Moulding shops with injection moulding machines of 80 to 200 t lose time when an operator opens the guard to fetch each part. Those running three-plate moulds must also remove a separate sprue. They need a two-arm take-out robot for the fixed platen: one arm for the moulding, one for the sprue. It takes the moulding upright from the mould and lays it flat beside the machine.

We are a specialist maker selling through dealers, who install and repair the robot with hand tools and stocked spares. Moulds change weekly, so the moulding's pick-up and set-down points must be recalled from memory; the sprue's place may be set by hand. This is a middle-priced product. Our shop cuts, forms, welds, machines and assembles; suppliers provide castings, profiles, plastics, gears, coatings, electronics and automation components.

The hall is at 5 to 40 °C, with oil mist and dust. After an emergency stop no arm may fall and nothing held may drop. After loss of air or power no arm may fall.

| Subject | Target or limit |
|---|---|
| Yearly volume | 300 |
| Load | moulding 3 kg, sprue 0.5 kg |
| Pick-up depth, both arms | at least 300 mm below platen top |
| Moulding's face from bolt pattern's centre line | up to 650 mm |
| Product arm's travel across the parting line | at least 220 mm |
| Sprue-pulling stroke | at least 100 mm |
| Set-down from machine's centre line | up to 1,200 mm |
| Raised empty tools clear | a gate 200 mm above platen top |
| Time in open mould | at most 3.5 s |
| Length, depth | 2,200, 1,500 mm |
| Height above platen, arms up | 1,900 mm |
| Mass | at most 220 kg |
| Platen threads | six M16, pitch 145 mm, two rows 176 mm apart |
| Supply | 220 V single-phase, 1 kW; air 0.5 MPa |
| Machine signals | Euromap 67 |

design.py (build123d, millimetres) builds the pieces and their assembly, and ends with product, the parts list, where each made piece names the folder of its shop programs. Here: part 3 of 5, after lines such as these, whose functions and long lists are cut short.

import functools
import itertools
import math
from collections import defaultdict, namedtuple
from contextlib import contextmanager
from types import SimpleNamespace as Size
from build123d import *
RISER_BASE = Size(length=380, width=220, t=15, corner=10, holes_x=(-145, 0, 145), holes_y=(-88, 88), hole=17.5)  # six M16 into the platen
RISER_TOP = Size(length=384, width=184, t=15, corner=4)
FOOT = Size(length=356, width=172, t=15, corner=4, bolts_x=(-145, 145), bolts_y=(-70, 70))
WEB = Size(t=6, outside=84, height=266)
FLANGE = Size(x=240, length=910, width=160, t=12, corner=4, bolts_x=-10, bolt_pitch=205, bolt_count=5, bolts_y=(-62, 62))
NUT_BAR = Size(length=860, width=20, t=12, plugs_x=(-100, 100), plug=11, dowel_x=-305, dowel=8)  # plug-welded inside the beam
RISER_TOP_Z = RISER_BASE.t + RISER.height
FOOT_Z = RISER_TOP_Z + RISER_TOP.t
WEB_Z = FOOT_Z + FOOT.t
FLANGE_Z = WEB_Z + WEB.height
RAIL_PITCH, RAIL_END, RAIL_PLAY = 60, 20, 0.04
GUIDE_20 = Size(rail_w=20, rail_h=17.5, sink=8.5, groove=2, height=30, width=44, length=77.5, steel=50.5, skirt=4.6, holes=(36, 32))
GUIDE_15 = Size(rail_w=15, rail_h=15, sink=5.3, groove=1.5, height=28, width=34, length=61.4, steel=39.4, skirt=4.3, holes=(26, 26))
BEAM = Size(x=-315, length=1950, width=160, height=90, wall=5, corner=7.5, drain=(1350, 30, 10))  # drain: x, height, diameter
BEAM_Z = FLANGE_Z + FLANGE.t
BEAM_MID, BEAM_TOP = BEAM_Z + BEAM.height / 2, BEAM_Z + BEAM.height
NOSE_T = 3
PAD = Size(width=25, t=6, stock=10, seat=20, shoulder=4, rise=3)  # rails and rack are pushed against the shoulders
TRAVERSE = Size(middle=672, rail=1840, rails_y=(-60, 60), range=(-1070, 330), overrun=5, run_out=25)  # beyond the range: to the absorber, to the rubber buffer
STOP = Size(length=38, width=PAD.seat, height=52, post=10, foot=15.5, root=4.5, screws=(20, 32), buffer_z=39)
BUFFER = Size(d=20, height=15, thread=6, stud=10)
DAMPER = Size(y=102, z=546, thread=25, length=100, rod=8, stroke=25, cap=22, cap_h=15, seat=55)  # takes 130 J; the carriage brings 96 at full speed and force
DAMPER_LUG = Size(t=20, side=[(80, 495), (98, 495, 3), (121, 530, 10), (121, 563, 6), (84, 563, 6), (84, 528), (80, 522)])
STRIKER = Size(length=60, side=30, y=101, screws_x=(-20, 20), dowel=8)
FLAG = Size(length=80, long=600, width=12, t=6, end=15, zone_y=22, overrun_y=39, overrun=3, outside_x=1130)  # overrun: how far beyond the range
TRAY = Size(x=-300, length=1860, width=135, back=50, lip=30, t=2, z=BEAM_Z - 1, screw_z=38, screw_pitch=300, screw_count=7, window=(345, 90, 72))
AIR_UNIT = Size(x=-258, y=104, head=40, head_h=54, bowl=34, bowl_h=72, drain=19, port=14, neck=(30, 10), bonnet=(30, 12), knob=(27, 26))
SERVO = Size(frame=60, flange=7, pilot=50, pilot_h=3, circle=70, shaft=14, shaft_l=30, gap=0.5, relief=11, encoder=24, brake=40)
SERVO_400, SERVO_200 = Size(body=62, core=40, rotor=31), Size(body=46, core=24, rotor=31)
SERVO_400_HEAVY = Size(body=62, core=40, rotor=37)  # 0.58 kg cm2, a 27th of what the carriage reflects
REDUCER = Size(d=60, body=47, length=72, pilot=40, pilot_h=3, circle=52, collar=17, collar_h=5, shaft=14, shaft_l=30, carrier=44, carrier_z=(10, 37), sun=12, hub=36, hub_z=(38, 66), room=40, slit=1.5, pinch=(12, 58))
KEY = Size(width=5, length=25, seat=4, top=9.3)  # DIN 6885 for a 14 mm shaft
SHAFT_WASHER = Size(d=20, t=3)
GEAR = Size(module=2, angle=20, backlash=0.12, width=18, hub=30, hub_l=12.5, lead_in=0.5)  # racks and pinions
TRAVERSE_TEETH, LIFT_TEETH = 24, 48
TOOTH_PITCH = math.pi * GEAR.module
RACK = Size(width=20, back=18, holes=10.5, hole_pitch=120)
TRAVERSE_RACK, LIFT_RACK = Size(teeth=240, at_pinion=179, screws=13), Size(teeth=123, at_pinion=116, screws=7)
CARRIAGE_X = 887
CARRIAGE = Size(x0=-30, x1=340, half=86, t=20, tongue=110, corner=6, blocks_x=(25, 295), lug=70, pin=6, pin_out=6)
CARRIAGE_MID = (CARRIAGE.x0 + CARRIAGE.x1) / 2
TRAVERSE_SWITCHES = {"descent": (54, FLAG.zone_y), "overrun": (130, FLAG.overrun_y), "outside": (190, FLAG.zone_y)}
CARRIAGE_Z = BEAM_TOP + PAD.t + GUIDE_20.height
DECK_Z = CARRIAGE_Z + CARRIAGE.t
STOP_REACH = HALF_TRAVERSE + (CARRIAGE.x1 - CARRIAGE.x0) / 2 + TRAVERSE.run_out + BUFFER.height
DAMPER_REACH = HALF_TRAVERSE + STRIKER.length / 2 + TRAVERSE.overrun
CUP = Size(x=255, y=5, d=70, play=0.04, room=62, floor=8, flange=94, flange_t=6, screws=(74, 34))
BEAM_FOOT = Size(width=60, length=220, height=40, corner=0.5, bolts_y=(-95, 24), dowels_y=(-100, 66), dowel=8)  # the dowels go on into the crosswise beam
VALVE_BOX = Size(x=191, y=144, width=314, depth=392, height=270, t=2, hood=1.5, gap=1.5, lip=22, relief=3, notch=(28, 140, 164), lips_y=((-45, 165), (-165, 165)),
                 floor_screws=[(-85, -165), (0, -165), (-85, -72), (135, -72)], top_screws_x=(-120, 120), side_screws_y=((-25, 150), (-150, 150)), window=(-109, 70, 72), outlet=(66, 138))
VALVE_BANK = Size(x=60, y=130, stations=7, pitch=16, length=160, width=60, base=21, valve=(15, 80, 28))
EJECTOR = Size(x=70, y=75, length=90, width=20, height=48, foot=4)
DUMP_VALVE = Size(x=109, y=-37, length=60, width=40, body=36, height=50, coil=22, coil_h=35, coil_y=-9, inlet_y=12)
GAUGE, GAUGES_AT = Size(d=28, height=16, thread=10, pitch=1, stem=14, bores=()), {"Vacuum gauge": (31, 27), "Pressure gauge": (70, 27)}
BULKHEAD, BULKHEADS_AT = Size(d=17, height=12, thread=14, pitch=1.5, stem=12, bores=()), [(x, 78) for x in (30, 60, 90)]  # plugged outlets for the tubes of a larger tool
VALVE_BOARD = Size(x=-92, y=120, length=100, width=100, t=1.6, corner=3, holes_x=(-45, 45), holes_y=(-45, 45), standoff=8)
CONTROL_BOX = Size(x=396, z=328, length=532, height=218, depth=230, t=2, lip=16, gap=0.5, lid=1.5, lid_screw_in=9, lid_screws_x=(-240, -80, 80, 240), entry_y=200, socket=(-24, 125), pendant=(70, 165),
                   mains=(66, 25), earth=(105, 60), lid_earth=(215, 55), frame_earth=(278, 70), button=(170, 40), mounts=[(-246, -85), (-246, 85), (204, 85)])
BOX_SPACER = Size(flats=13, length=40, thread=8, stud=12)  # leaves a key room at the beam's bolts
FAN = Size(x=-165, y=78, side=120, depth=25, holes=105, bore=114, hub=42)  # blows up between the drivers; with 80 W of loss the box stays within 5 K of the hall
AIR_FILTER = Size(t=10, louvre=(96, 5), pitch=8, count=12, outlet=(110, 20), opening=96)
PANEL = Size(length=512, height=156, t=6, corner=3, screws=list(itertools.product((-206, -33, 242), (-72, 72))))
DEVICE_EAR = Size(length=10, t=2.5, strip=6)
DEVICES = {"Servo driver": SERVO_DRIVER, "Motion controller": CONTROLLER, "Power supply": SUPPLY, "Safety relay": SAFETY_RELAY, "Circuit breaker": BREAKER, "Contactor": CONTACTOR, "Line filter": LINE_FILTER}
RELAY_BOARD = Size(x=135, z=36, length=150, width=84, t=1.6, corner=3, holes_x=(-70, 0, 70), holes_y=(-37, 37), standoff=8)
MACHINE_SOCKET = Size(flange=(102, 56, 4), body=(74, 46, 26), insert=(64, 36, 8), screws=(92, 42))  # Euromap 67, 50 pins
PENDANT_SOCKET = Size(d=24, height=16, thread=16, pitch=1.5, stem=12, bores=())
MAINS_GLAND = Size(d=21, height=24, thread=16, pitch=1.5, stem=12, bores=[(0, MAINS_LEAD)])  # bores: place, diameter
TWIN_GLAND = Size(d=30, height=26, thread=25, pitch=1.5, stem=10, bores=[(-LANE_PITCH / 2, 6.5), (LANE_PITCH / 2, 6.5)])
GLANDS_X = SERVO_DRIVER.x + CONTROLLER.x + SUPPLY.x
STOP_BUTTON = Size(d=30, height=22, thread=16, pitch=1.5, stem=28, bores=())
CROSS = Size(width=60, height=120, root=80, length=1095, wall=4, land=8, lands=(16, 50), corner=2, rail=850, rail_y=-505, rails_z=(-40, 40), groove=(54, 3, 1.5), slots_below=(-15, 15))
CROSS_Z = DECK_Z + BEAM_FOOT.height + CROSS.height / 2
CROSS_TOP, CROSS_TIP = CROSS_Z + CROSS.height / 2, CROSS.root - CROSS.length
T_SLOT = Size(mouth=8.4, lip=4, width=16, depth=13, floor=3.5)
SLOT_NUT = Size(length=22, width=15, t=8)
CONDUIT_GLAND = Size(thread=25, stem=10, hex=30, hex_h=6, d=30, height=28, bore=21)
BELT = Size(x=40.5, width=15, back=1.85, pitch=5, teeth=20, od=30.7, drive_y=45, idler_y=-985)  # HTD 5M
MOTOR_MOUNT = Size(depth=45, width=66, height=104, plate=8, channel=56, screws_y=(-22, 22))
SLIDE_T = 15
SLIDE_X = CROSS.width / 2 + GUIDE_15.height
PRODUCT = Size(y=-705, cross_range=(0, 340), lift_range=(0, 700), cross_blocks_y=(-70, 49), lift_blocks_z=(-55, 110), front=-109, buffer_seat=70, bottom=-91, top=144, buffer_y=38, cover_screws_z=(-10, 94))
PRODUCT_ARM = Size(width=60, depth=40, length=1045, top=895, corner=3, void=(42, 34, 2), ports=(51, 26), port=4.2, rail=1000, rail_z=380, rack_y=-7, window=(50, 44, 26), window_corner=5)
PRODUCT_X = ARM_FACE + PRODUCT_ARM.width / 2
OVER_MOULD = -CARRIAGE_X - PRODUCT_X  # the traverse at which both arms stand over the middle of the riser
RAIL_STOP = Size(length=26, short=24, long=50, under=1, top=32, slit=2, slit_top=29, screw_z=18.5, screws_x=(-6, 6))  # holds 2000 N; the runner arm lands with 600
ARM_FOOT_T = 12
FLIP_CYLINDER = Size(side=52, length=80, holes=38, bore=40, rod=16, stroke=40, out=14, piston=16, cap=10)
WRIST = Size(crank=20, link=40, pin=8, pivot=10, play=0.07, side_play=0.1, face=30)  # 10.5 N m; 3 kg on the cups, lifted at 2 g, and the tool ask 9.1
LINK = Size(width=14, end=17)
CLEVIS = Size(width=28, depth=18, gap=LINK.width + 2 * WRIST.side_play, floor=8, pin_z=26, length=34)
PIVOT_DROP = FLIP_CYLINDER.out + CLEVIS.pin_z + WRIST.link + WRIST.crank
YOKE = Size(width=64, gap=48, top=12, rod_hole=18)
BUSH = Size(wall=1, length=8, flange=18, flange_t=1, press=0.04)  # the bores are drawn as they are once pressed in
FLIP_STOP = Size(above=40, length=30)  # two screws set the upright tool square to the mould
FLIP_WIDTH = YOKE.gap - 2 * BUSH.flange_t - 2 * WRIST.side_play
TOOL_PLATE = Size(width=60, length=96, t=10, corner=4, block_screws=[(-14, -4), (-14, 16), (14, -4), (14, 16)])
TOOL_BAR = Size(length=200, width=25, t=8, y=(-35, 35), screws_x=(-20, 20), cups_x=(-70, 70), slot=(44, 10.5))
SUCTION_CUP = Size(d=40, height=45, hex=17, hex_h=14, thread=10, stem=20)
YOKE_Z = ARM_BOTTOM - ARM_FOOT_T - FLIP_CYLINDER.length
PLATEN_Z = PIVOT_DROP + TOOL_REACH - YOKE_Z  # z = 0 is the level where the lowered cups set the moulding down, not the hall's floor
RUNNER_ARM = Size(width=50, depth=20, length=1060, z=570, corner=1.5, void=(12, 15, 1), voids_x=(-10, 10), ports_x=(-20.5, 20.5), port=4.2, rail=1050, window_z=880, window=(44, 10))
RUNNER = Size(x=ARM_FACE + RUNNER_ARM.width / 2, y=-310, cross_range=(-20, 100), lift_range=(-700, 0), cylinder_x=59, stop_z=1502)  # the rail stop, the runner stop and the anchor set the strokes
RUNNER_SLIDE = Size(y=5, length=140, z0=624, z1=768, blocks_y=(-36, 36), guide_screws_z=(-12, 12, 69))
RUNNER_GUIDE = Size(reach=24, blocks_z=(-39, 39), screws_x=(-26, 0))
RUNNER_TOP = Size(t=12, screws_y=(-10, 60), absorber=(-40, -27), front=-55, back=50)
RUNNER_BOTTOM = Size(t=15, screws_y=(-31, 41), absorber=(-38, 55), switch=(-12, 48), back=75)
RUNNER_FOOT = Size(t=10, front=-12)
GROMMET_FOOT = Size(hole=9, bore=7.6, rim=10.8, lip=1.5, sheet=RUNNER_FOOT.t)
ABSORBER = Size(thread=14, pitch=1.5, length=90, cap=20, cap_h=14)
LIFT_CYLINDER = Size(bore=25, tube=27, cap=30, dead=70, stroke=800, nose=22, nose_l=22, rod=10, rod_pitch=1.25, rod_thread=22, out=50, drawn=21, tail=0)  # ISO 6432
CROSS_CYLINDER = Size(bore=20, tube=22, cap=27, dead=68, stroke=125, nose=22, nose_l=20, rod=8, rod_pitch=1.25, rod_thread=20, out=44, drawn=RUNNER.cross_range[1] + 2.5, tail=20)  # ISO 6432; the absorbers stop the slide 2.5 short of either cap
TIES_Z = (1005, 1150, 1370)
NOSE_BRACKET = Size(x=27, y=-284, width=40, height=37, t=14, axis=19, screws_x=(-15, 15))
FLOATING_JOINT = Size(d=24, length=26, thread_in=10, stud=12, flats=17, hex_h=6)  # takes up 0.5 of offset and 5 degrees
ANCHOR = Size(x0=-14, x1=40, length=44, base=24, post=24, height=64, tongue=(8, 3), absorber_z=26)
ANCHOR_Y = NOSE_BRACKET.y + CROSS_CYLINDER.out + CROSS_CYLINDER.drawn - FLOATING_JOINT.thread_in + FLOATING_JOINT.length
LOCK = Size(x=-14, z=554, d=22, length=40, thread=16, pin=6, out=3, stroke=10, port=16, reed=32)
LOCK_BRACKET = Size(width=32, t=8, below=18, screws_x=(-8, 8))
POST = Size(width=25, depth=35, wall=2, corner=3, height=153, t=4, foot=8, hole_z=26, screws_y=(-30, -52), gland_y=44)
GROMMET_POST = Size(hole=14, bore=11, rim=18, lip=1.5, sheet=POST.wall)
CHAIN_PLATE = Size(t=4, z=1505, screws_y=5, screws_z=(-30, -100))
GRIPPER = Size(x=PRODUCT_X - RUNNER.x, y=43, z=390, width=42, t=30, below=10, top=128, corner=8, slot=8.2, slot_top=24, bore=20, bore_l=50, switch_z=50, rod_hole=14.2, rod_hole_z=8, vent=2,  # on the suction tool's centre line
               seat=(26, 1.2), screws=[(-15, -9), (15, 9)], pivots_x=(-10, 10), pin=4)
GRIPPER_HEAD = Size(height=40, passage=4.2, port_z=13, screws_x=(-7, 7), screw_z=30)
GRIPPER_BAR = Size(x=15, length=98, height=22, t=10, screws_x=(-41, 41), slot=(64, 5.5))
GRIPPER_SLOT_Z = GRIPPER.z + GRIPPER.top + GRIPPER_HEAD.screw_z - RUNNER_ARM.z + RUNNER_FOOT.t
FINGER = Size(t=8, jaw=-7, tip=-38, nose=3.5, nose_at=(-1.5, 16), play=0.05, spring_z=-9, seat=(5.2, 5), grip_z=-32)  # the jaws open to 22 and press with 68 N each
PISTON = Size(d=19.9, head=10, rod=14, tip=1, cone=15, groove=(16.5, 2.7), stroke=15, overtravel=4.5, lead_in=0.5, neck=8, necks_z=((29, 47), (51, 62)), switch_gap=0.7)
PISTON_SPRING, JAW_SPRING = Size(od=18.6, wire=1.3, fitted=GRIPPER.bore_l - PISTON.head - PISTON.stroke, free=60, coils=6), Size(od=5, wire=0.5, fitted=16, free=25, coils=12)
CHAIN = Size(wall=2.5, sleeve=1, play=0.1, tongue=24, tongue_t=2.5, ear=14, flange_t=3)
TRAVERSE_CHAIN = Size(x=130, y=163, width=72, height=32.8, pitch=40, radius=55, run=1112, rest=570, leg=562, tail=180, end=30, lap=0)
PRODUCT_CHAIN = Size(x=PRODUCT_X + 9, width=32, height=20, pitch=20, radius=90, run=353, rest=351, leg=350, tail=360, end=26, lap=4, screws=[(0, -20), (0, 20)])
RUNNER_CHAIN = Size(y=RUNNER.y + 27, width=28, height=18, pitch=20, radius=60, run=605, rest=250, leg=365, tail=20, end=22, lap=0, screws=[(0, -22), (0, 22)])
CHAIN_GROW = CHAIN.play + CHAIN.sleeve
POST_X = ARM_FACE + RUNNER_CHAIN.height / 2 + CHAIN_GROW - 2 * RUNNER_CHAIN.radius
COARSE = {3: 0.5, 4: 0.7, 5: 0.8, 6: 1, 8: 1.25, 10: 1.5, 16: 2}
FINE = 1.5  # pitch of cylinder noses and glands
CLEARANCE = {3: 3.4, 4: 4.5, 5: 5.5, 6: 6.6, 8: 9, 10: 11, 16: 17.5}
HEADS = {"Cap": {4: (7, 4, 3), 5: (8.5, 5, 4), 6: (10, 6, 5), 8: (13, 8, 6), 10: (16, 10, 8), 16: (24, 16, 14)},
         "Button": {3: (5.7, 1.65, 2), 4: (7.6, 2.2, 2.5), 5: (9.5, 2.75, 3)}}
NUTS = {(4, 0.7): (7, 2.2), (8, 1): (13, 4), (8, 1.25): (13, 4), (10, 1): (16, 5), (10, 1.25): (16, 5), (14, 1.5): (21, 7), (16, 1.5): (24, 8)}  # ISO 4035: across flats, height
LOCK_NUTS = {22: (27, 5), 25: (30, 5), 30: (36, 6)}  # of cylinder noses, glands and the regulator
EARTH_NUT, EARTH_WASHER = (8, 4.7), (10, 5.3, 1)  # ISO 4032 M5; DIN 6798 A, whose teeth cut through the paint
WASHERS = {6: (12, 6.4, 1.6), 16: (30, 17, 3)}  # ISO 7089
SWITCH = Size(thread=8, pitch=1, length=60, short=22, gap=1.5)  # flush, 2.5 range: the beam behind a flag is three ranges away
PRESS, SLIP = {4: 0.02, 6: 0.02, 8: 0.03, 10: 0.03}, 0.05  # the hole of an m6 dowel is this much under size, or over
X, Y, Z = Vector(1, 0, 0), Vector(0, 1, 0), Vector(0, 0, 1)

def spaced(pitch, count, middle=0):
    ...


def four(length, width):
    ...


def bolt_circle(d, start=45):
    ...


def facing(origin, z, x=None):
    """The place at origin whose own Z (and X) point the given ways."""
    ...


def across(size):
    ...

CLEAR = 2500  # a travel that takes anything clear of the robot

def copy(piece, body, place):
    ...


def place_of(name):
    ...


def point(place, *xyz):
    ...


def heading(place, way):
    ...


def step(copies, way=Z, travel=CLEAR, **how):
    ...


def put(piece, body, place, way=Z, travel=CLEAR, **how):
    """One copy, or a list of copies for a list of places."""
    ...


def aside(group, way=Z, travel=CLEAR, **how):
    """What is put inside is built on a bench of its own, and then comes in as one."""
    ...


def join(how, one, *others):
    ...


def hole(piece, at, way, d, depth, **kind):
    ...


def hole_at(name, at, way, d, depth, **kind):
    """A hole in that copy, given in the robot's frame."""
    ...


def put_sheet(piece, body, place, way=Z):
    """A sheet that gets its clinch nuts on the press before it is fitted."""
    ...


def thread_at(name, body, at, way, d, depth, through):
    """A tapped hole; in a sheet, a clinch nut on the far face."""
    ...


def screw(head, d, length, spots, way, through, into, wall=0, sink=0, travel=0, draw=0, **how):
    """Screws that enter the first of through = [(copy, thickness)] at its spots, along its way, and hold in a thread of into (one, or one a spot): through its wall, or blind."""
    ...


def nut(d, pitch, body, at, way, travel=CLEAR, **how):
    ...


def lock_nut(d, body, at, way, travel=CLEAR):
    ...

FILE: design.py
def dowel(name, body, d, length, top, way, t, out):
    """A pin that is pressed through the plate of thickness t from top, along way, until it stands out of that face by out, or of the far face by -out."""
    hole_at(name, top, way, d - PRESS[d], t, reamed=True)
    join("press", name, put(f"Dowel {d}x{length}", body, facing(top + way * (-out if out > 0 else t - out - length), way), -way))


def panel_fitting(piece, size, body, sheet, at, out, t, **how):
    hole_at(sheet, at, -out, size.thread + 0.5, t)
    put(piece, body, facing(at, out), out)
    put(f"Lock nut M{size.thread}x{FINE}" if size.thread in LOCK_NUTS else f"Thin nut M{size.thread}x{size.pitch}", body, facing(at - out * t, -out), -out, size.stem, **how)


def earth_stud(sheet, at, out, t, **how):
    """A screw through the sheet from outside; a toothed washer and a nut take the wires inside."""
    hole_at(sheet, at, -out, CLEARANCE[5], t)
    put("Earth stud", "frame", facing(at, out), out)
    put("Toothed washer", "frame", facing(at - out * t, -out), -out, **how)
    put("Earth nut", "frame", facing(at - out * (t + EARTH_WASHER[2]), -out), -out, **how)


def conduit_gland(name, body, top, t):
    top = point(place_of(name), top)
    hole_at(name, top, -Z, CONDUIT_GLAND.thread, t, pitch=FINE)
    put("Conduit gland", body, Pos(top))
    lock_nut(CONDUIT_GLAND.thread, body, top - Z * t, -Z, CONDUIT_GLAND.stem)


def buffer(name, body, at, way, wall=0):
    at, way = point(place_of(name), at), heading(place_of(name), way)
    hole_at(name, at, -way, BUFFER.thread, wall or BUFFER.stud + 4, through=bool(wall), pitch=COARSE[BUFFER.thread])
    return put("Rubber buffer", body, facing(at, way), way)


def switch(name, body, top, wall, face_z, nut_below=False):
    """A proximity switch that looks down through a tapped plate, with its lock nut."""
    top = point(place_of(name), top)
    hole_at(name, top, -Z, SWITCH.thread, wall, pitch=SWITCH.pitch)
    sensor = put("Proximity switch", body, Pos(top.X, top.Y, PLATEN_Z + face_z), -Z if nut_below else Z)
    nut(SWITCH.thread, SWITCH.pitch, body, top - Z * wall * nut_below, -Z if nut_below else Z)
    return sensor


def rail_screws(rail, size, length, d, screw_length, into, wall=0):
    spots = [(x, 0, size.rail_h) for x in spaced(RAIL_PITCH, (length - 2 * RAIL_END) // RAIL_PITCH + 1)]
    screw("Cap", d, screw_length, spots, -Z, [(rail, size.rail_h)], into, wall, size.sink)


def guide_blocks(piece, size, body, places, plate, t, d, length, sink):
    """Blocks, each held by four screws through the plate on its back."""
    back = place_of(plate).inverse()
    for carriage in put(piece, body, places, heading(places[0], -Z)):
        on_plate = back * place_of(carriage)
        screw("Cap", d, length, [point(on_plate, a, b, size.height + t) for a, b in four(*size.holes)], heading(on_plate, -Z), [(plate, t)], carriage, length + sink - t + 1.5, sink)


def geared_servo(axis, body, face, mount, wall, reducer, wheel, size, brake=False, plugs=0):
    """A reducer with its face on mount, the wheel keyed to its shaft, and the servo on its back."""
    up, wheel_body, rotor_body, name = heading(face, Z), f"{axis.lower()} wheel", f"{axis.lower()} rotor", f"{axis} servo"
    housing, hub, shaft = step([copy(f"{reducer} housing", body, face), copy(f"{reducer} input", rotor_body, face), copy(f"{reducer} output", wheel_body, face)], up)
    hole_at(mount, face.position, -up, REDUCER.pilot, wall, reamed=True)
    on_mount = place_of(mount).inverse() * face
    screw("Cap", 5, 14, [point(on_mount, a, b, -wall) for a, b in bolt_circle(REDUCER.circle)], heading(on_mount, Z), [(mount, wall)], housing)
    put("Parallel key", wheel_body, face * Pos(KEY.seat, 0, -REDUCER.collar_h - REDUCER.shaft_l / 2), heading(face, X))
    put(wheel, wheel_body, face * Pos(0, 0, -REDUCER.collar_h), -up)
    overhang = GEAR.hub_l + GEAR.width - REDUCER.shaft_l
    washer = put("Shaft end plate", wheel_body, face * Pos(0, 0, -REDUCER.collar_h - REDUCER.shaft_l - overhang - SHAFT_WASHER.t), -up)
    screw("Button", 5, 16, [(0, 0, 0)], Z, [(washer, SHAFT_WASHER.t), (GAP, overhang)], shaft)
    flange, tail = face * Pos(0, 0, REDUCER.length), SERVO.brake * brake
    stator, rotor, *_ = step([copy(f"{name} stator", body, flange), copy(f"{name} rotor", rotor_body, flange), copy(f"{name} encoder", body, flange * Pos(0, 0, size.body + tail) * Rot(0, 0, plugs)),
                              *[copy(f"{name} brake", body, flange * Pos(0, 0, size.body)) for _ in range(brake)]], up)
    screw("Cap", 5, 16, [(a, b, SERVO.flange) for a, b in bolt_circle(SERVO.circle)], -Z, [(stator, SERVO.flange)], housing)
    screw("Cap", 4, 14, [(REDUCER.pinch[0], -REDUCER.hub / 2, REDUCER.pinch[1])], Y, [(hub, (REDUCER.hub + REDUCER.slit) / 2)], hub, REDUCER.hub / 2, sink=12, travel=SERVO.frame)
    join("clamp", hub, rotor)


def rail_stop(body, place, rail):
    stop = put("Rail stop", body, place)
    jaw = RAIL_STOP.short - RAIL_STOP.slit / 2
    screw("Cap", 5, 30, [(x, -RAIL_STOP.short, RAIL_STOP.screw_z) for x in RAIL_STOP.screws_x], Y, [(stop, jaw + RAIL_STOP.slit)], stop, sink=6)
    join("clamp", stop, rail)


def chain(name, size, place, fixed, moving, way, **how):
    """The three parts of a cable chain whose fixed end lies at place."""
    end = place * Pos(size.run - size.tail - size.end + size.lap, 0, 2 * size.radius)
    return step([copy(f"{name} chain", fixed, place), copy(f"{name} chain bend", f"{name.lower()} chain bend", place * Pos(size.run, 0, size.radius)), copy(f"{name} chain end", moving, end)], way, **how)


def tongue_screws(end, size, side, into, wall, ears=False):
    x, apart = (CHAIN.tongue / 2, size.width + CHAIN.ear) if ears else (-CHAIN.tongue / 2, size.width / 2)
    spots = [(x, y, side * (size.height / 2 + CHAIN_GROW - CHAIN.tongue_t)) for y in across(apart)]
    screw("Button", 4, 8, spots, Z * side, [(end, CHAIN.tongue_t)], into, wall)


GAP = "gap"  # a stretch where a screw passes through a slot or bore that is there already
FRAME = Pos(0, 0, PLATEN_Z)
ON_CARRIAGE = FRAME * Pos(CARRIAGE_X, 0, 0)
ON_PRODUCT = ON_CARRIAGE * Pos(PRODUCT_X, PRODUCT.y, 0)
ON_RUNNER = ON_CARRIAGE * Pos(RUNNER.x, RUNNER.y, 0)
PIVOT = ON_PRODUCT * Pos(0, -WRIST.crank, YOKE_Z - PIVOT_DROP)
CRANK_PIN = PIVOT * Pos(0, WRIST.crank, WRIST.crank)
ROD_PIN = CRANK_PIN * Pos(0, 0, WRIST.link)
JAWS = ON_RUNNER * Pos(GRIPPER.x, GRIPPER.y, GRIPPER.z)
CABINET = FRAME * Pos(CONTROL_BOX.x, WEB.outside / 2 + BOX_SPACER.length, CONTROL_BOX.z)
VALVE_FLOOR = ON_CARRIAGE * Pos(VALVE_BOX.x, VALVE_BOX.y, DECK_Z + VALVE_BOX.t)
PAD_TOP = BEAM_TOP + PAD.t
PRODUCT_CHAIN_END_SCREWS = [(y, PRODUCT_CHAIN.x - PRODUCT_X - x) for x, y in four(*PRODUCT_ARM.ports)]


def build_pedestal():
    with aside("riser"):  # MAG fillet welds
        base = put("Riser base", "frame", FRAME)
        shells = [put("Riser shell", "frame", FRAME * Pos(0, 0, RISER_BASE.t) * Rot(0, 0, turn)) for turn in (0, 180)]
        top = put("Riser top", "frame", FRAME * Pos(0, 0, RISER_TOP_Z))
        join("weld", shells[0], base, top, shells[1])
        join("weld", shells[1], base, top)
    for x, y in itertools.product(RISER_BASE.holes_x, RISER_BASE.holes_y):
        hole("Riser base", (x, y, RISER_BASE.t), -Z, RISER_BASE.hole, RISER_BASE.t)
    with aside("pedestal"):  # MAG fillet welds
        foot = put("Pedestal foot", "frame", FRAME * Pos(0, 0, FOOT_Z))
        rear = put("Pedestal rear web", "frame", FRAME * Pos(0, WEB.outside / 2, WEB_Z))
        straps = [put(f"Pedestal {which} strap", "frame", FRAME * Pos(0, 0, WEB_Z)) for which in ("short", "long")]
        front = put("Pedestal web", "frame", FRAME * Pos(0, WEB.t - WEB.outside / 2, WEB_Z))
        flange = put("Pedestal flange", "frame", FRAME * Pos(FLANGE.x, 0, FLANGE_Z))
        for web in (rear, front):
            join("weld", web, foot, flange, *straps)
    for washer in put("Washer M16", "frame", [FRAME * Pos(x, y, WEB_Z) for x in FOOT.bolts_x for y in FOOT.bolts_y], travel=60):
        screw("Cap", 16, 35, [(0, 0, WASHERS[16][2])], -Z, [(washer, WASHERS[16][2]), (foot, FOOT.t)], top, RISER_TOP.t)


def build_traverse_beam():
    flange, bars, sides = "Pedestal flange-1", [], (0, 180)
    pins = [FRAME * Pos(FLANGE.x + FLANGE.bolts_x, y, BEAM_Z) * Rot(0, 0, turn) for y, turn in zip(FLANGE.bolts_y, sides)]
    for place in pins:
        dowel(flange, "frame", NUT_BAR.dowel, 28, point(place, NUT_BAR.dowel_x, 0, 0), -Z, FLANGE.t, 16)
    with aside("traverse beam"):  # MAG welds, ground flush at the nose; the pads are stitched on, and all three are milled afterwards in one set-up
        beam = put("Traverse beam", "frame", FRAME * Pos(BEAM.x, 0, BEAM_MID))
        for place in pins:
            bars.append(put("Nut bar", "frame", place * Pos(0, 0, BEAM.wall), -X))
            for x in NUT_BAR.plugs_x:
                hole_at(beam, point(place, x, 0, 0), Z, NUT_BAR.plug, BEAM.wall)
            hole_at(beam, point(place, NUT_BAR.dowel_x, 0, 0), Z, NUT_BAR.dowel + SLIP, BEAM.wall, reamed=True)
            hole("Nut bar", (NUT_BAR.dowel_x, 0, 0), Z, NUT_BAR.dowel + SLIP, NUT_BAR.t, reamed=True)
        band = put("Nose band", "frame", FRAME * Pos(BEAM.x, 0, BEAM_MID), -X)
        cheeks = put("Nose cheek", "frame", [FRAME * Pos(BEAM.x, y, BEAM_MID) for y in across(BEAM.width - NOSE_T)], -X)
        pads = put("Rail pad", "frame", [FRAME * Pos(TRAVERSE.middle, y, BEAM_TOP) * Rot(0, 0, turn) for y, turn in zip(TRAVERSE.rails_y, sides)])
        pitch_y = CUP.y - TRAVERSE_TEETH * GEAR.module / 2
        rack_pad = put("Rack pad", "frame", FRAME * Pos(TRAVERSE.middle, pitch_y - RACK.back + PAD.seat / 2, BEAM_TOP))
        lugs = put("Absorber lug", "frame", [FRAME * Pos(TRAVERSE.middle + x - DAMPER_LUG.t / 2, 0, 0) for x in across(2 * (DAMPER_REACH + DAMPER.seat) + DAMPER_LUG.t)], Y)
        join("weld", beam, *bars, band, *cheeks, *pads, rack_pad, *lugs)
        join("weld", band, *cheeks)
    hole_at(beam, point(FRAME, BEAM.drain[0], -BEAM.width / 2, BEAM_Z + BEAM.drain[1]), Y, BEAM.drain[2], BEAM.wall)
    for y, bar in zip(FLANGE.bolts_y, bars):
        screw("Cap", 10, 30, [(x, y, 0) for x in spaced(FLANGE.bolt_pitch, FLANGE.bolt_count, FLANGE.bolts_x)], Z, [(flange, FLANGE.t), (beam, BEAM.wall)], bar, NUT_BAR.t)
    for y, seat in zip(TRAVERSE.rails_y, pads):
        rail_screws(put("Traverse rail", "frame", FRAME * Pos(TRAVERSE.middle, y, PAD_TOP)), GUIDE_20, TRAVERSE.rail, 5, 20, seat, PAD.t)
    bar = put("Traverse rack", "frame", ON_CARRIAGE * Pos(CUP.x - TRAVERSE_RACK.at_pinion * TOOTH_PITCH, pitch_y, PAD_TOP))
    screw("Cap", 5, 20, rack_spots(TRAVERSE_RACK, RACK.width), -Z, [(bar, RACK.width)], rack_pad, PAD.t, sink=9)
    beyond = FLAG.overrun + FLAG.length / 2
    flags = [("descent", OVER_MOULD), ("overrun", TRAVERSE.range[0] - beyond), ("overrun", TRAVERSE.range[1] + beyond)]  # each lies under its switch at that traverse
    for piece, length, places in (("Switch flag", FLAG.length, [ON_CARRIAGE * Pos(traverse, 0, BEAM_TOP) * Pos(*TRAVERSE_SWITCHES[name]) for name, traverse in flags]),
                                  ("Outside flag", FLAG.long, [FRAME * Pos(FLAG.outside_x, FLAG.zone_y, BEAM_TOP)])):
        for flag in put(piece, "frame", places):
            screw("Button", 4, 8, [(x, 0, FLAG.t) for x in across(length - 2 * FLAG.end)], -Z, [(flag, FLAG.t)], beam, BEAM.wall, sink=3)
    hole("Absorber lug", (DAMPER_LUG.t, DAMPER.y, DAMPER.z), -X, DAMPER.thread, DAMPER_LUG.t, pitch=FINE)
    tray = put_sheet("Traverse tray", "frame", FRAME * Pos(TRAY.x, BEAM.width / 2, TRAY.z), Y)
    screw("Button", 5, 10, [(x, TRAY.t, TRAY.screw_z) for x in spaced(TRAY.screw_pitch, TRAY.screw_count, TRAY.length / 2)], -Y, [(tray, TRAY.t)], beam, BEAM.wall)
    under_tray = FRAME * Pos(AIR_UNIT.x, AIR_UNIT.y, TRAY.z)
    hole("Air regulator", (0, 0, -AIR_UNIT.head_h), Z, AIR_UNIT.neck[0], AIR_UNIT.neck[1] + 3, pitch=FINE)
    hole_at(tray, under_tray.position, Z, AIR_UNIT.bonnet[0] + 0.5, TRAY.t)
    step([copy("Air regulator", "frame", under_tray), copy("Air filter bowl", "frame", under_tray * Pos(0, 0, -AIR_UNIT.head_h))], -Z)
    lock_nut(AIR_UNIT.bonnet[0], "frame", under_tray.position + Z * TRAY.t, Z)
    put("Tray edge grommet", "frame", place_of(tray) * Pos(TRAY.window[0], TRAVERSE_CHAIN.y - BEAM.width / 2, 0))


def rack_spots(size, z):
    return [(x, -RACK.holes, z) for x in spaced(RACK.hole_pitch, size.screws, round(size.teeth * TOOTH_PITCH / 2))]


def board_on_spacers(piece, size, body, seat, into, wall):
    up, corners = heading(seat, Z), list(itertools.product(size.holes_x, size.holes_y))
    for a, b in corners:
        thread_at(into, body, point(seat, a, b, 0), -up, 3, wall, True)
    spacers = put("Board spacer", body, [seat * Pos(a, b, 0) for a, b in corners], up, 40)
    board = put(piece, body, seat * Pos(0, 0, size.standoff), up, 40)
    screw("Button", 3, 6, [(a, b, size.t) for a, b in corners], -Z, [(board, size.t)], spacers, 6)


def build_control_box():
    box, t, web = CONTROL_BOX, CONTROL_BOX.t, "Pedestal rear web-1"
    floor, end = -box.height / 2, box.length / 2
    seats = [CABINET * facing((x, -BOX_SPACER.length, z), Y) for x, z in box.mounts]
    for seat in seats:
        hole_at(web, seat.position, -Y, BOX_SPACER.thread, WEB.t, pitch=COARSE[BOX_SPACER.thread])
    spacers = put("Box spacer", "frame", seats, Y)
    with aside("wired control box", Y):  # built and tried on the bench
        case, hood = (put_sheet(piece, "frame", CABINET) for piece in ("Control box", "Control box hood"))
        join("weld", case, hood)  # TIG corner seams
        panel = put("Mounting panel", "frame", CABINET * Pos(0, t, 0), Y)
        screw("Button", 4, 12, [(x, PANEL.t, z) for x, z in PANEL.screws], -Y, [(panel, PANEL.t)], case, t)
        for piece, size in DEVICES.items():
            for device in put(piece, "frame", [CABINET * Pos(x, t + PANEL.t, size.z) for x in size.x], Y):
                screw("Button", 4, 8, [(0, DEVICE_EAR.t, z) for z in across(size.height + DEVICE_EAR.length)], -Y, [(device, DEVICE_EAR.t)], panel, PANEL.t, travel=box.depth)
        board_on_spacers("Relay board", RELAY_BOARD, "frame", CABINET * facing((RELAY_BOARD.x, t + PANEL.t, RELAY_BOARD.z), Y, -X), panel, PANEL.t)
        socket = put("Machine socket", "frame", CABINET * Pos(*box.socket, floor), -Z)
        screw("Button", 4, 8, [(a, b, -MACHINE_SOCKET.flange[2]) for a, b in four(*MACHINE_SOCKET.screws)], Z, [(socket, MACHINE_SOCKET.flange[2])], case, t)
        for piece, size, at, out in (*[("Twin gland", TWIN_GLAND, (x, box.entry_y, floor), -Z) for x in GLANDS_X], ("Pendant socket", PENDANT_SOCKET, (*box.pendant, floor), -Z),
                                     ("Mains gland", MAINS_GLAND, (end, *box.mains), X), ("Stop button", STOP_BUTTON, (end, *box.button), X)):
            panel_fitting(piece, size, "frame", hood if out.X else case, point(CABINET, at), out, t, path=[-out * (size.stem if out.X else box.lip + t), Y * CLEAR])
        fan = put("Fan", "frame", CABINET * Pos(FAN.x, FAN.y, floor - FAN.depth), -Z)
        inlet = put("Fan filter", "frame", place_of(fan) * Pos(0, 0, -AIR_FILTER.t), -Z)
        screw("Button", 4, 40, [(a, b, 0) for a, b in four(FAN.holes, FAN.holes)], Z, [(inlet, AIR_FILTER.t), (fan, FAN.depth)], case, t)
        earth_stud(hood, point(CABINET, end, *box.earth), X, t, path=[-X * 3 * box.lip, Y * CLEAR])
    screw("Cap", BOX_SPACER.thread, 16, [(x, t, z) for x, z in box.mounts], -Y, [(case, t)], spacers, travel=box.depth)
    washer = put("Toothed washer", "frame", CABINET * facing((box.frame_earth[0], -BOX_SPACER.length, box.frame_earth[1]), Y), Y)
    screw("Button", 5, 10, [(0, 0, EARTH_WASHER[2])], -Z, [(washer, 0), (GAP, EARTH_WASHER[2])], web, WEB.t)
    with aside("lid with filter", Y):
        lid = put_sheet("Control box lid", "frame", CABINET * Pos(0, box.depth, 0))
        earth_stud(lid, point(CABINET, box.lid_earth[0], box.depth + box.lid, box.lid_earth[1]), Y, box.lid)
        outlet = put("Fan filter", "frame", place_of(lid) * facing((AIR_FILTER.outlet[0], box.lid + AIR_FILTER.t, AIR_FILTER.outlet[1]), -Y), Y)
        screw("Button", 4, 16, [(a, b, 0) for a, b in four(FAN.holes, FAN.holes)], Z, [(outlet, AIR_FILTER.t)], lid, box.lid)
    for z, sheet in zip(across(box.height - 2 * box.lid_screw_in), (case, hood)):
        screw("Button", 4, 6, [(x, box.lid, z) for x in box.lid_screws_x], -Y, [(lid, box.lid)], sheet, t)


def build_crosswise_beam():
    axis = ON_CARRIAGE * Pos(0, 0, CROSS_Z)
    beam = put("Crosswise beam", "carriage", axis * Pos(0, CROSS.root, 0))
    for rail in put("Crosswise rail", "carriage", [axis * facing((CROSS.width / 2, CROSS.rail_y, z), X) for z in CROSS.rails_z], X):
        rail_screws(rail, GUIDE_15, CROSS.rail, 4, 16, beam, CROSS.land)
    nuts = [put("Slot nut", "carriage", axis * Pos(x, y, T_SLOT.lip - CROSS.height / 2), Y) for y in BEAM_FOOT.bolts_y for x in CROSS.slots_below]
    with aside("crosswise drive", X):
        mount = put("Crosswise motor mount", "carriage", axis * Pos(CROSS.width / 2, BELT.drive_y, 0))
        geared_servo("Crosswise", "carriage", place_of(mount) * facing((MOTOR_MOUNT.depth, 0, 0), X), mount, MOTOR_MOUNT.plate, "Reducer", "Drive pulley", SERVO_200, plugs=90)
    screw("Cap", 5, 30, [(MOTOR_MOUNT.depth, y, z) for y in MOTOR_MOUNT.screws_y for z in CROSS.rails_z], -X, [(mount, MOTOR_MOUNT.depth)], beam, CROSS.land, sink=23)
    return nuts


def build_carriage():
    with aside("carriage", X):
        plate = put("Carriage plate", "carriage", ON_CARRIAGE * Pos(0, 0, CARRIAGE_Z))
        for x in CARRIAGE.blocks_x:  # the front blocks are pushed against these pins, which sets the pinion's mesh; the rear blocks follow their rail
            dowel(plate, "carriage", CARRIAGE.pin, 20, point(ON_CARRIAGE, x, TRAVERSE.rails_y[0] + (GUIDE_20.width + CARRIAGE.pin) / 2, DECK_Z), -Z, CARRIAGE.t, -CARRIAGE.pin_out)
        guide_blocks("Guide block 20", GUIDE_20, "carriage", [ON_CARRIAGE * Pos(x, y, PAD_TOP) for x in CARRIAGE.blocks_x for y in TRAVERSE.rails_y], plate, CARRIAGE.t, 5, 20, 5.5)
        for x, y in TRAVERSE_SWITCHES.values():
            switch(plate, "carriage", (x, y, CARRIAGE.t), CARRIAGE.t, BEAM_TOP + FLAG.t + SWITCH.gap)
            hole("Valve box", (x - VALVE_BOX.x, y - VALVE_BOX.y, 0), Z, 3 * SWITCH.thread, VALVE_BOX.t)
        for y in BEAM_FOOT.dowels_y:
            dowel(plate, "carriage", BEAM_FOOT.dowel, 70, point(ON_CARRIAGE, 0, y, DECK_Z), -Z, CARRIAGE.t, 50)
            hole("Beam foot", (0, y, 0), Z, BEAM_FOOT.dowel + SLIP, BEAM_FOOT.height, reamed=True)
            hole("Crosswise beam", (0, y - CROSS.root, -CROSS.height / 2), Z, BEAM_FOOT.dowel + SLIP, T_SLOT.depth + T_SLOT.floor, reamed=True)
        foot = put("Beam foot", "carriage", ON_CARRIAGE * Pos(0, 0, DECK_Z))
        case = put_sheet("Valve box", "carriage", VALVE_FLOOR * Pos(0, 0, -VALVE_BOX.t))
        screw("Button", 5, 10, [(x, y, VALVE_BOX.t) for x, y in VALVE_BOX.floor_screws], -Z, [(case, VALVE_BOX.t)], plate)
        with aside("crosswise beam"):
            nuts = build_crosswise_beam()
        screw("Cap", 8, 60, [(x, y, 0) for y in BEAM_FOOT.bolts_y for x in CROSS.slots_below], Z, [(plate, CARRIAGE.t), (foot, BEAM_FOOT.height), (GAP, T_SLOT.lip)], nuts, SLOT_NUT.t, sink=12)
    hole("Carriage plate", (CUP.x, CUP.y, CARRIAGE.t), -Z, CUP.d, CARRIAGE.t, reamed=True)
    with aside("traverse drive", path=[Z * 58, X * 15 + Y * 20, Z * CLEAR]):
        cup = put("Reducer cup", "carriage", ON_CARRIAGE * Pos(CUP.x, CUP.y, CARRIAGE_Z))
        geared_servo("Traverse", "carriage", place_of(cup) * Pos(0, 0, CUP.floor), cup, CUP.floor, "Reducer", "Traverse pinion", SERVO_400_HEAVY, plugs=90)
    screw("Cap", 5, 16, [(a, b, CARRIAGE.t + CUP.flange_t) for a, b in four(*CUP.screws)], -Z, [(cup, CUP.flange_t)], plate, path=[Z * 18, -Y * 12.5, Z * CLEAR])  # past the crosswise servo
    for turn in (0, 180):
        with aside(f"end stop {turn // 180 + 1}"):
            stop = put("End stop", "frame", place_of("Rack pad-1") * Rot(0, 0, turn) * Pos(STOP_REACH, 0, PAD.t))
            buffer(stop, "frame", (0, 0, STOP.buffer_z), -X, STOP.post)
        screw("Cap", 6, 25, [(x, 0, STOP.foot) for x in STOP.screws], -Z, [(stop, STOP.foot)], "Rack pad-1", PAD.t)
    with aside("striker", path=[-Z * CARRIAGE.t, Y * CLEAR]):
        striker = put("Striker", "carriage", ON_CARRIAGE * Pos(CARRIAGE_MID, STRIKER.y, CARRIAGE_Z - STRIKER.side))
        dowel(striker, "carriage", STRIKER.dowel, 28, point(place_of(striker), 0, 0, STRIKER.side), -Z, STRIKER.side, 12)
    hole("Carriage plate", (CARRIAGE_MID, STRIKER.y, CARRIAGE.t), -Z, STRIKER.dowel + SLIP, CARRIAGE.t, reamed=True)
    screw("Cap", 8, 35, [(x, 0, 0) for x in STRIKER.screws_x], Z, [(striker, STRIKER.side)], plate, CARRIAGE.t, sink=8.5)
    for out in (-X, X):
        cap = point(FRAME, TRAVERSE.middle, DAMPER.y, DAMPER.z) + out * DAMPER_REACH
        put("Traverse absorber", "frame", facing(cap, -out), out)
        lock_nut(DAMPER.thread, "frame", cap + out * (DAMPER.seat + DAMPER_LUG.t), out)
    bank = put("Valve bank", "carriage", VALVE_FLOOR * Pos(VALVE_BANK.x, VALVE_BANK.y, 0))
    screw("Cap", 4, 25, [(a, b, VALVE_BANK.base) for a, b in four(VALVE_BANK.length - 14, VALVE_BANK.width - 20)], -Z, [(bank, VALVE_BANK.base)], case, VALVE_BOX.t)
    dump = put("Dump valve", "carriage", VALVE_FLOOR * Pos(DUMP_VALVE.x, DUMP_VALVE.y, 0))
    screw("Cap", 4, 25, [(x, 0, VALVE_BANK.base) for x in across((DUMP_VALVE.length + DUMP_VALVE.body) / 2)], -Z, [(dump, VALVE_BANK.base)], case, VALVE_BOX.t, travel=VALVE_BOX.height)
    ejector = put("Vacuum ejector", "carriage", VALVE_FLOOR * Pos(EJECTOR.x, EJECTOR.y, 0))
    screw("Button", 4, 8, [(x, 0, EJECTOR.foot) for x in across(EJECTOR.length - DEVICE_EAR.length)], -Z, [(ejector, EJECTOR.foot)], case, VALVE_BOX.t)
    board_on_spacers("Valve board", VALVE_BOARD, "carriage", VALVE_FLOOR * Pos(VALVE_BOARD.x, VALVE_BOARD.y, 0), case, VALVE_BOX.t)
    for piece, size, (x, z) in (*[(gauge, GAUGE, at) for gauge, at in GAUGES_AT.items()], *[("Bulkhead union", BULKHEAD, at) for at in BULKHEADS_AT]):
        panel_fitting(piece, size, "carriage", case, point(place_of(case), x, -VALVE_BOX.depth / 2, z), -Y, VALVE_BOX.t, path=[Y * (size.stem - VALVE_BOX.t + 1), X * CLEAR])

def build_gripper():
    g, head = GRIPPER, GRIPPER_HEAD
    body = put("Gripper body", "runner arm", JAWS)
    hole("Gripper body", (0, 0, g.top), -Z, g.bore, g.bore_l, reamed=True, sink=g.seat)
    hole("Gripper body", (0, 0, g.top - g.bore_l), -Z, g.rod_hole, g.top - g.bore_l - g.rod_hole_z, through=False)
    hole("Gripper body", (0, g.t / 2, g.top - g.bore_l + 3), -Y, g.vent, g.t / 4)
    put("Piston spring", "runner arm", JAWS * Pos(0, 0, g.top - g.bore_l))
    with aside("piston"):
        put("Gripper piston", "gripper piston", JAWS)
        put("Piston seal", "gripper piston", JAWS * Pos(0, 0, g.top - PISTON.stroke - PISTON.head / 2))
    put("Head seal", "runner arm", JAWS * Pos(0, 0, g.top - g.seat[1] / 2))
    cover = put("Gripper head", "runner arm", JAWS * Pos(0, 0, g.top))
    hole("Gripper head", (0, 0, 0), Z, head.passage, head.port_z + 3, through=False)
    hole("Gripper head", (-g.width / 2, 0, head.port_z), X, head.passage, g.width / 2, through=False)
    hole("Gripper head", (-g.width / 2, 0, head.port_z), X, 5, 6, through=False, pitch=COARSE[5])
    screw("Cap", 4, 40, [(x, y, head.height) for x, y in g.screws], -Z, [(cover, head.height)], body, sink=8)
    put("Push-in elbow", "runner arm", JAWS * facing((-g.width / 2, 0, g.top + head.port_z), -X, -Z), -X)
    hole("Gripper finger", (0, -FINGER.t / 2, 0), Y, g.pin + FINGER.play, FINGER.t, reamed=True)
    hole("Gripper finger", (FINGER.jaw, 0, FINGER.spring_z), X, *FINGER.seat, through=False)
    with aside("fingers", -Z):
        put("Gripper finger", "right finger", JAWS * Pos(g.pivots_x[1], 0, 0))
        put("Jaw spring", "right finger", JAWS * facing((-JAW_SPRING.fitted / 2, 0, FINGER.spring_z), X), -X)
        put("Gripper finger", "left finger", JAWS * Pos(g.pivots_x[0], 0, 0) * Rot(0, 0, 180), -X)
    for x in g.pivots_x:
        hole("Gripper body", (x, -g.t / 2, 0), Y, g.pin - PRESS[g.pin], g.t, reamed=True)
    join("press", body, *put("Dowel 4x30", "runner arm", [JAWS * facing((x, -g.t / 2, 0), Y) for x in g.pivots_x], -Y))
    seat = point(JAWS, 0, g.t / 2, g.switch_z)
    hole_at(body, seat, -Y, SWITCH.thread, (g.t - PISTON.neck) / 2, pitch=SWITCH.pitch)
    put("Jaw switch", "runner arm", JAWS * facing((0, PISTON.rod / 2 + PISTON.switch_gap, g.switch_z), Y), Y)
    nut(SWITCH.thread, SWITCH.pitch, "runner arm", seat, Y)


def absorber(plate, top, t, tip_z, way):
    hole(plate.rsplit("-", 1)[0], (*top, t), -Z, ABSORBER.thread, t, pitch=ABSORBER.pitch)
    tip = ON_RUNNER * facing((*top, tip_z), way)
    step([copy("Shock absorber", "runner slide", tip), copy("Absorber cap", "runner slide", tip)], way)
    nut(ABSORBER.thread, ABSORBER.pitch, "runner slide", point(place_of(plate), *top, t * (way.Z < 0)), -way, ABSORBER.length)


def cross_absorber(block_name, y, way, back, length):
    """Looks along way at the top plate's edge, which meets it at y; its lock nut sits on the block's back."""
    tip, seat = (point(ON_CARRIAGE, NOSE_BRACKET.x, at, CROSS_TOP + ANCHOR.absorber_z) for at in (y, back))
    hole_at(block_name, seat, way, ABSORBER.thread, length, pitch=ABSORBER.pitch)
    step([copy(piece, "carriage", facing(tip, way)) for piece in ("Shock absorber", "Absorber cap")], way)
    nut(ABSORBER.thread, ABSORBER.pitch, "carriage", seat, -way)


def build_runner_slide():
    body, s = "runner slide", RUNNER_SLIDE
    middle, rail_y = (s.z0 + s.z1) / 2, -RUNNER_ARM.depth / 2
    guide_y = rail_y - GUIDE_15.height
    slide = put("Runner slide", body, ON_CARRIAGE * Pos(SLIDE_X, RUNNER.y + s.y, CROSS_Z))
    guide_blocks("Guide block 15", GUIDE_15, body, [place_of(slide) * facing((-GUIDE_15.height, y, z), X) for y in s.blocks_y for z in CROSS.rails_z], slide, SLIDE_T, 4, 14, 5.5)
    with aside("runner guide", X):
        guide = put("Runner guide plate", body, ON_RUNNER * Pos(0, guide_y, middle))
        guide_blocks("Guide block 15", GUIDE_15, body, [ON_RUNNER * facing((0, rail_y, middle + z), -Y, Z) for z in RUNNER_GUIDE.blocks_z], guide, SLIDE_T, 4, 14, 5.5)
    screw("Cap", 5, 20, [(0, guide_y - SLIDE_T / 2 - s.y, z) for z in s.guide_screws_z], X, [(slide, SLIDE_T)], guide, sink=5.5)
    for piece, size, z, way in (("Runner top plate", RUNNER_TOP, s.z1, Z), ("Runner bottom plate", RUNNER_BOTTOM, s.z0 - RUNNER_BOTTOM.t, -Z)):
        with aside(piece.lower(), way):
            plate = put(piece, body, ON_RUNNER * Pos(0, 0, z))
            absorber(plate, size.absorber, size.t, RUNNER.stop_z + RUNNER.lift_range[0] if way == Z else RUNNER_ARM.z, way)
        face = size.t * (way == Z)
        spots = [(SLIDE_X + SLIDE_T / 2 - RUNNER.x, y, face) for y in size.screws_y] + [(x, guide_y - SLIDE_T / 2, face) for x in RUNNER_GUIDE.screws_x]
        screw("Cap", 5, 16, spots, -way, [(plate, size.t)], [slide, slide, guide, guide], sink=size.t - 6)
    switch(plate, body, (*RUNNER_BOTTOM.switch, RUNNER_BOTTOM.t), RUNNER_BOTTOM.t, RUNNER_ARM.z + SWITCH.gap, nut_below=True)
    with aside("drop lock", Y):
        bracket = put("Lock bracket", body, ON_RUNNER * Pos(LOCK.x, RUNNER_BOTTOM.back, LOCK.z))
        hole("Lock bracket", (0, LOCK_BRACKET.t, 0), -Y, LOCK.thread, LOCK_BRACKET.t, pitch=FINE)
        seat = place_of(bracket) * facing((0, LOCK_BRACKET.t, 0), Y)
        step([copy("Lock cylinder", body, seat), copy("Lock pin", "lock pin", seat)], Y)
    screw("Cap", 5, 16, [(x, LOCK_BRACKET.t, s.z0 - RUNNER_BOTTOM.t / 2 - LOCK.z) for x in LOCK_BRACKET.screws_x], -Y, [(bracket, LOCK_BRACKET.t)], plate)
    deck = s.z1 + RUNNER_TOP.t
    nose = put("Nose bracket", body, ON_CARRIAGE * Pos(NOSE_BRACKET.x, NOSE_BRACKET.y, deck))
    screw("Cap", 4, 14, [(NOSE_BRACKET.x + x - RUNNER.x, NOSE_BRACKET.y + NOSE_BRACKET.t / 2 - RUNNER.y, 0) for x in NOSE_BRACKET.screws_x], Z, [("Runner top plate-1", RUNNER_TOP.t)], nose, sink=5)
    hole("Nose bracket", (0, 0, NOSE_BRACKET.axis), Y, CROSS_CYLINDER.nose, NOSE_BRACKET.t, pitch=FINE)
    seat = place_of(nose) * facing((0, 0, NOSE_BRACKET.axis), -Y, Z)
    step([copy("Runner cross cylinder", body, seat), copy("Runner cross cylinder rod", "carriage", seat * Pos(0, 0, -CROSS_CYLINDER.drawn))], -Y)
    lock_nut(CROSS_CYLINDER.nose, body, seat.position + Y * NOSE_BRACKET.t, Y)
    rod, coupler = (CROSS_CYLINDER.rod, CROSS_CYLINDER.rod_pitch), seat * Pos(0, 0, NOSE_BRACKET.y - ANCHOR_Y)
    nut(*rod, "carriage", point(coupler, 0, 0, FLOATING_JOINT.length + NUTS[rod][1]), Y)
    hole("Floating joint", (0, 0, FLOATING_JOINT.length), -Z, rod[0], FLOATING_JOINT.thread_in + 2, through=False, pitch=rod[1])
    put("Floating joint", "carriage", coupler, Y)
    with aside("post"):  # TIG fillet welds
        centre = ON_CARRIAGE * Pos(POST_X, RUNNER_CHAIN.y, deck)
        foot, tube, head = put("Post foot", body, centre), put("Post tube", body, centre * Pos(0, 0, POST.foot)), put("Post head", body, centre * Pos(0, 0, POST.foot + POST.height))
        join("weld", tube, foot, head)
    hole("Post tube", (0, POST.depth / 2, POST.hole_z), -Y, GROMMET_POST.hole, POST.wall)
    put("Post grommet", body, place_of(tube) * facing((0, POST.depth / 2, POST.hole_z), -Y), Y)
    screw("Cap", 5, 20, [(0, y, POST.foot) for y in POST.screws_y], -Z, [(foot, POST.foot)], "Runner top plate-1", RUNNER_TOP.t)
    conduit_gland(head, body, (0, POST.gland_y, POST.t), POST.t)
    hole("Runner bottom plate", (RUNNER.cylinder_x, 0, RUNNER_BOTTOM.t), -Z, LIFT_CYLINDER.nose, RUNNER_BOTTOM.t, pitch=FINE)
    seat = ON_RUNNER * facing((RUNNER.cylinder_x, 0, s.z0), Z, -Y)
    barrel, _ = step([copy("Runner lift cylinder", body, seat), copy("Runner lift cylinder rod", "runner arm", seat * Pos(0, 0, -LIFT_CYLINDER.drawn))])
    lock_nut(LIFT_CYLINDER.nose, body, seat.position - Z * RUNNER_BOTTOM.t, -Z)
    for tie in put("Cable tie", body, [seat * Pos(0, 0, z - s.z0) for z in TIES_Z], in_place="tied"):
        join("tie", tie, barrel)


def build_runner_arm():
    body, a = "runner arm", RUNNER_ARM
    bottom = ON_RUNNER * Pos(0, 0, a.z)
    with aside("runner profile"):
        arm = put("Runner arm", body, bottom)
        rail = put("Runner rail", body, bottom * facing((0, -a.depth / 2, a.length / 2), -Y, Z), -Y)
        rail_screws(rail, GUIDE_15, a.rail, 4, 16, arm)
        rail_stop(body, ON_RUNNER * facing((0, -a.depth / 2, RUNNER.stop_z + RAIL_STOP.length / 2), -Y, Z), rail)
        plate = put("Chain plate", body, ON_RUNNER * Pos(-a.width / 2 - CHAIN_PLATE.t, 0, CHAIN_PLATE.z), -X)
        screw("Button", 4, 12, [(0, CHAIN_PLATE.screws_y, z) for z in CHAIN_PLATE.screws_z], X, [(plate, CHAIN_PLATE.t)], arm, a.width / 2 + a.voids_x[0] - a.void[0] / 2)
        put("Runner arm grommet", body, bottom * facing((a.voids_x[0], a.depth / 2, a.window_z), -Y, Z), Y)
    rod = (LIFT_CYLINDER.rod, LIFT_CYLINDER.rod_pitch)
    nut(*rod, body, point(bottom, RUNNER.cylinder_x, 0, NUTS[rod][1]), -Z)
    foot = put("Runner foot", body, bottom * Pos(0, 0, -RUNNER_FOOT.t), -Z)
    hole("Runner foot", (RUNNER.cylinder_x, 0, 0), Z, CLEARANCE[LIFT_CYLINDER.rod], RUNNER_FOOT.t)
    hole("Runner foot", (a.voids_x[0], 0, 0), Z, GROMMET_FOOT.hole, RUNNER_FOOT.t)
    put("Foot grommet", body, place_of(foot) * Pos(a.voids_x[0], 0, 0), -Z)
    screw("Cap", 5, 16, [(x, 0, 0) for x in a.ports_x], Z, [(foot, RUNNER_FOOT.t)], arm, sink=5.5)
    nut(*rod, body, point(place_of(foot), RUNNER.cylinder_x, 0, 0), -Z)
    bar = put("Gripper bar", body, place_of(foot) * Pos(GRIPPER_BAR.x, GRIPPER.y - GRIPPER.t / 2, 0), -Z)
    screw("Cap", 5, 30, [(x, -GRIPPER_BAR.t / 2, -GRIPPER_BAR.height) for x in GRIPPER_BAR.screws_x], Z, [(bar, GRIPPER_BAR.height)], foot, RUNNER_FOOT.t)
    with aside("gripper", -Z):
        build_gripper()
    screw("Button", 5, 20, [(GRIPPER.x - GRIPPER_BAR.x + x, -GRIPPER_BAR.t, GRIPPER_SLOT_Z) for x in GRIPPER_HEAD.screws_x], Y, [(bar, 0), (GAP, GRIPPER_BAR.t)], "Gripper head-1")


def build_wrist(foot):
    c = FLIP_CYLINDER
    seat = ON_PRODUCT * Pos(0, 0, YOKE_Z)
    barrel, rod = step([copy("Flip cylinder", "product arm", seat), copy("Flip cylinder rod", "flip rod", seat)], -Z)
    yoke = put("Wrist yoke", "product arm", seat, -Z)
    hole("Wrist yoke", (0, 0, 0), -Z, YOKE.rod_hole, YOKE.top)
    hole("Wrist yoke", (YOKE.width / 2, -WRIST.crank, -PIVOT_DROP), -X, WRIST.pivot + 2 * BUSH.wall, YOKE.width, reamed=True)
    screw("Cap", 5, 100, [(x, y, -YOKE.top) for x, y in four(c.holes, c.holes)], Z, [(yoke, YOKE.top), (barrel, c.length)], foot, ARM_FOOT_T)
    front = FLIP_CYLINDER.side / 2
    for x in across((YOKE.width + YOKE.gap) / 2):
        lock = nut(4, COARSE[4], "product arm", point(seat, x, -front, FLIP_STOP.above - PIVOT_DROP), -Y)
        out = WRIST.crank + WRIST.face - front - HEADS["Cap"][4][1]
        screw("Cap", 4, FLIP_STOP.length, [(0, 0, out)], -Z, [(lock, 0), (GAP, out)], yoke, draw=2)
    for out in (X, -X):
        join("press", yoke, put("Wrist bush", "product arm", PIVOT * facing(out * YOKE.gap / 2, out), path=[-out * 2 * BUSH.length, -Z * CLEAR]))
    clevis = put("Wrist clevis", "flip rod", seat * Pos(0, 0, -c.out), -Z)
    screw("Cap", 8, 20, [(0, 0, -CLEVIS.floor)], Z, [(clevis, CLEVIS.floor)], rod)
    with aside("link", -Z):
        link = put("Wrist link", "flip link", CRANK_PIN * Pos(0, 0, WRIST.link / 2))
        for z in across(WRIST.link):
            hole("Wrist link", (LINK.width / 2, 0, z), -X, WRIST.pin + 2 * BUSH.wall, LINK.width, reamed=True)
            join("press", link, put("Link bush", "flip link", place_of(link) * facing((LINK.width / 2, 0, z), -X), X))
    hole("Wrist clevis", (CLEVIS.width / 2, 0, -CLEVIS.pin_z), -X, WRIST.pin - PRESS[WRIST.pin], CLEVIS.width, reamed=True)
    for z in (0, WRIST.link):  # the link's pins go in through these
        hole("Wrist yoke", (YOKE.width / 2, 0, -c.out - CLEVIS.pin_z - z), -X, CLEARANCE[WRIST.pin], YOKE.width)
    join("press", clevis, put("Dowel 8x28", "flip rod", ROD_PIN * facing((-CLEVIS.width / 2, 0, 0), X), X))
    flip = put("Flip block", "tool", PIVOT, -Z)
    hole("Flip block", (FLIP_WIDTH / 2, 0, 0), -X, WRIST.pivot - PRESS[WRIST.pivot], FLIP_WIDTH, reamed=True)
    hole("Flip block", (FLIP_WIDTH / 2, WRIST.crank, WRIST.crank), -X, WRIST.pin - PRESS[WRIST.pin], FLIP_WIDTH, reamed=True)
    join("press", flip, *[put(f"Dowel {d}x{length}", "tool", pin * facing((-length / 2, 0, 0), X), X) for d, length, pin in ((WRIST.pin, 45, CRANK_PIN), (WRIST.pivot, 60, PIVOT))])


def build_tool():
    plate = put("Tool plate", "tool", PIVOT * Pos(0, 0, -WRIST.face - TOOL_PLATE.t), -Z)
    screw("Cap", 5, 14, [(x, y, 0) for x, y in TOOL_PLATE.block_screws], Z, [(plate, TOOL_PLATE.t)], "Flip block-1", sink=5.5)
    for number, y in enumerate(TOOL_BAR.y, 1):
        with aside(f"cup bar {number}", -Z):
            bar = put("Tool bar", "tool", place_of(plate) * Pos(0, y, -TOOL_BAR.t))
            for x in TOOL_BAR.cups_x:
                step([copy(piece, "tool", place_of(bar) * Pos(x, 0, 0)) for piece in ("Cup holder", "Suction cup")], -Z)
                nut(SUCTION_CUP.thread, 1, "tool", point(place_of(bar), x, 0, TOOL_BAR.t), Z)
        screw("Cap", 6, 16, [(x, 0, 0) for x in TOOL_BAR.screws_x], Z, [(bar, TOOL_BAR.t)], plate, TOOL_PLATE.t)
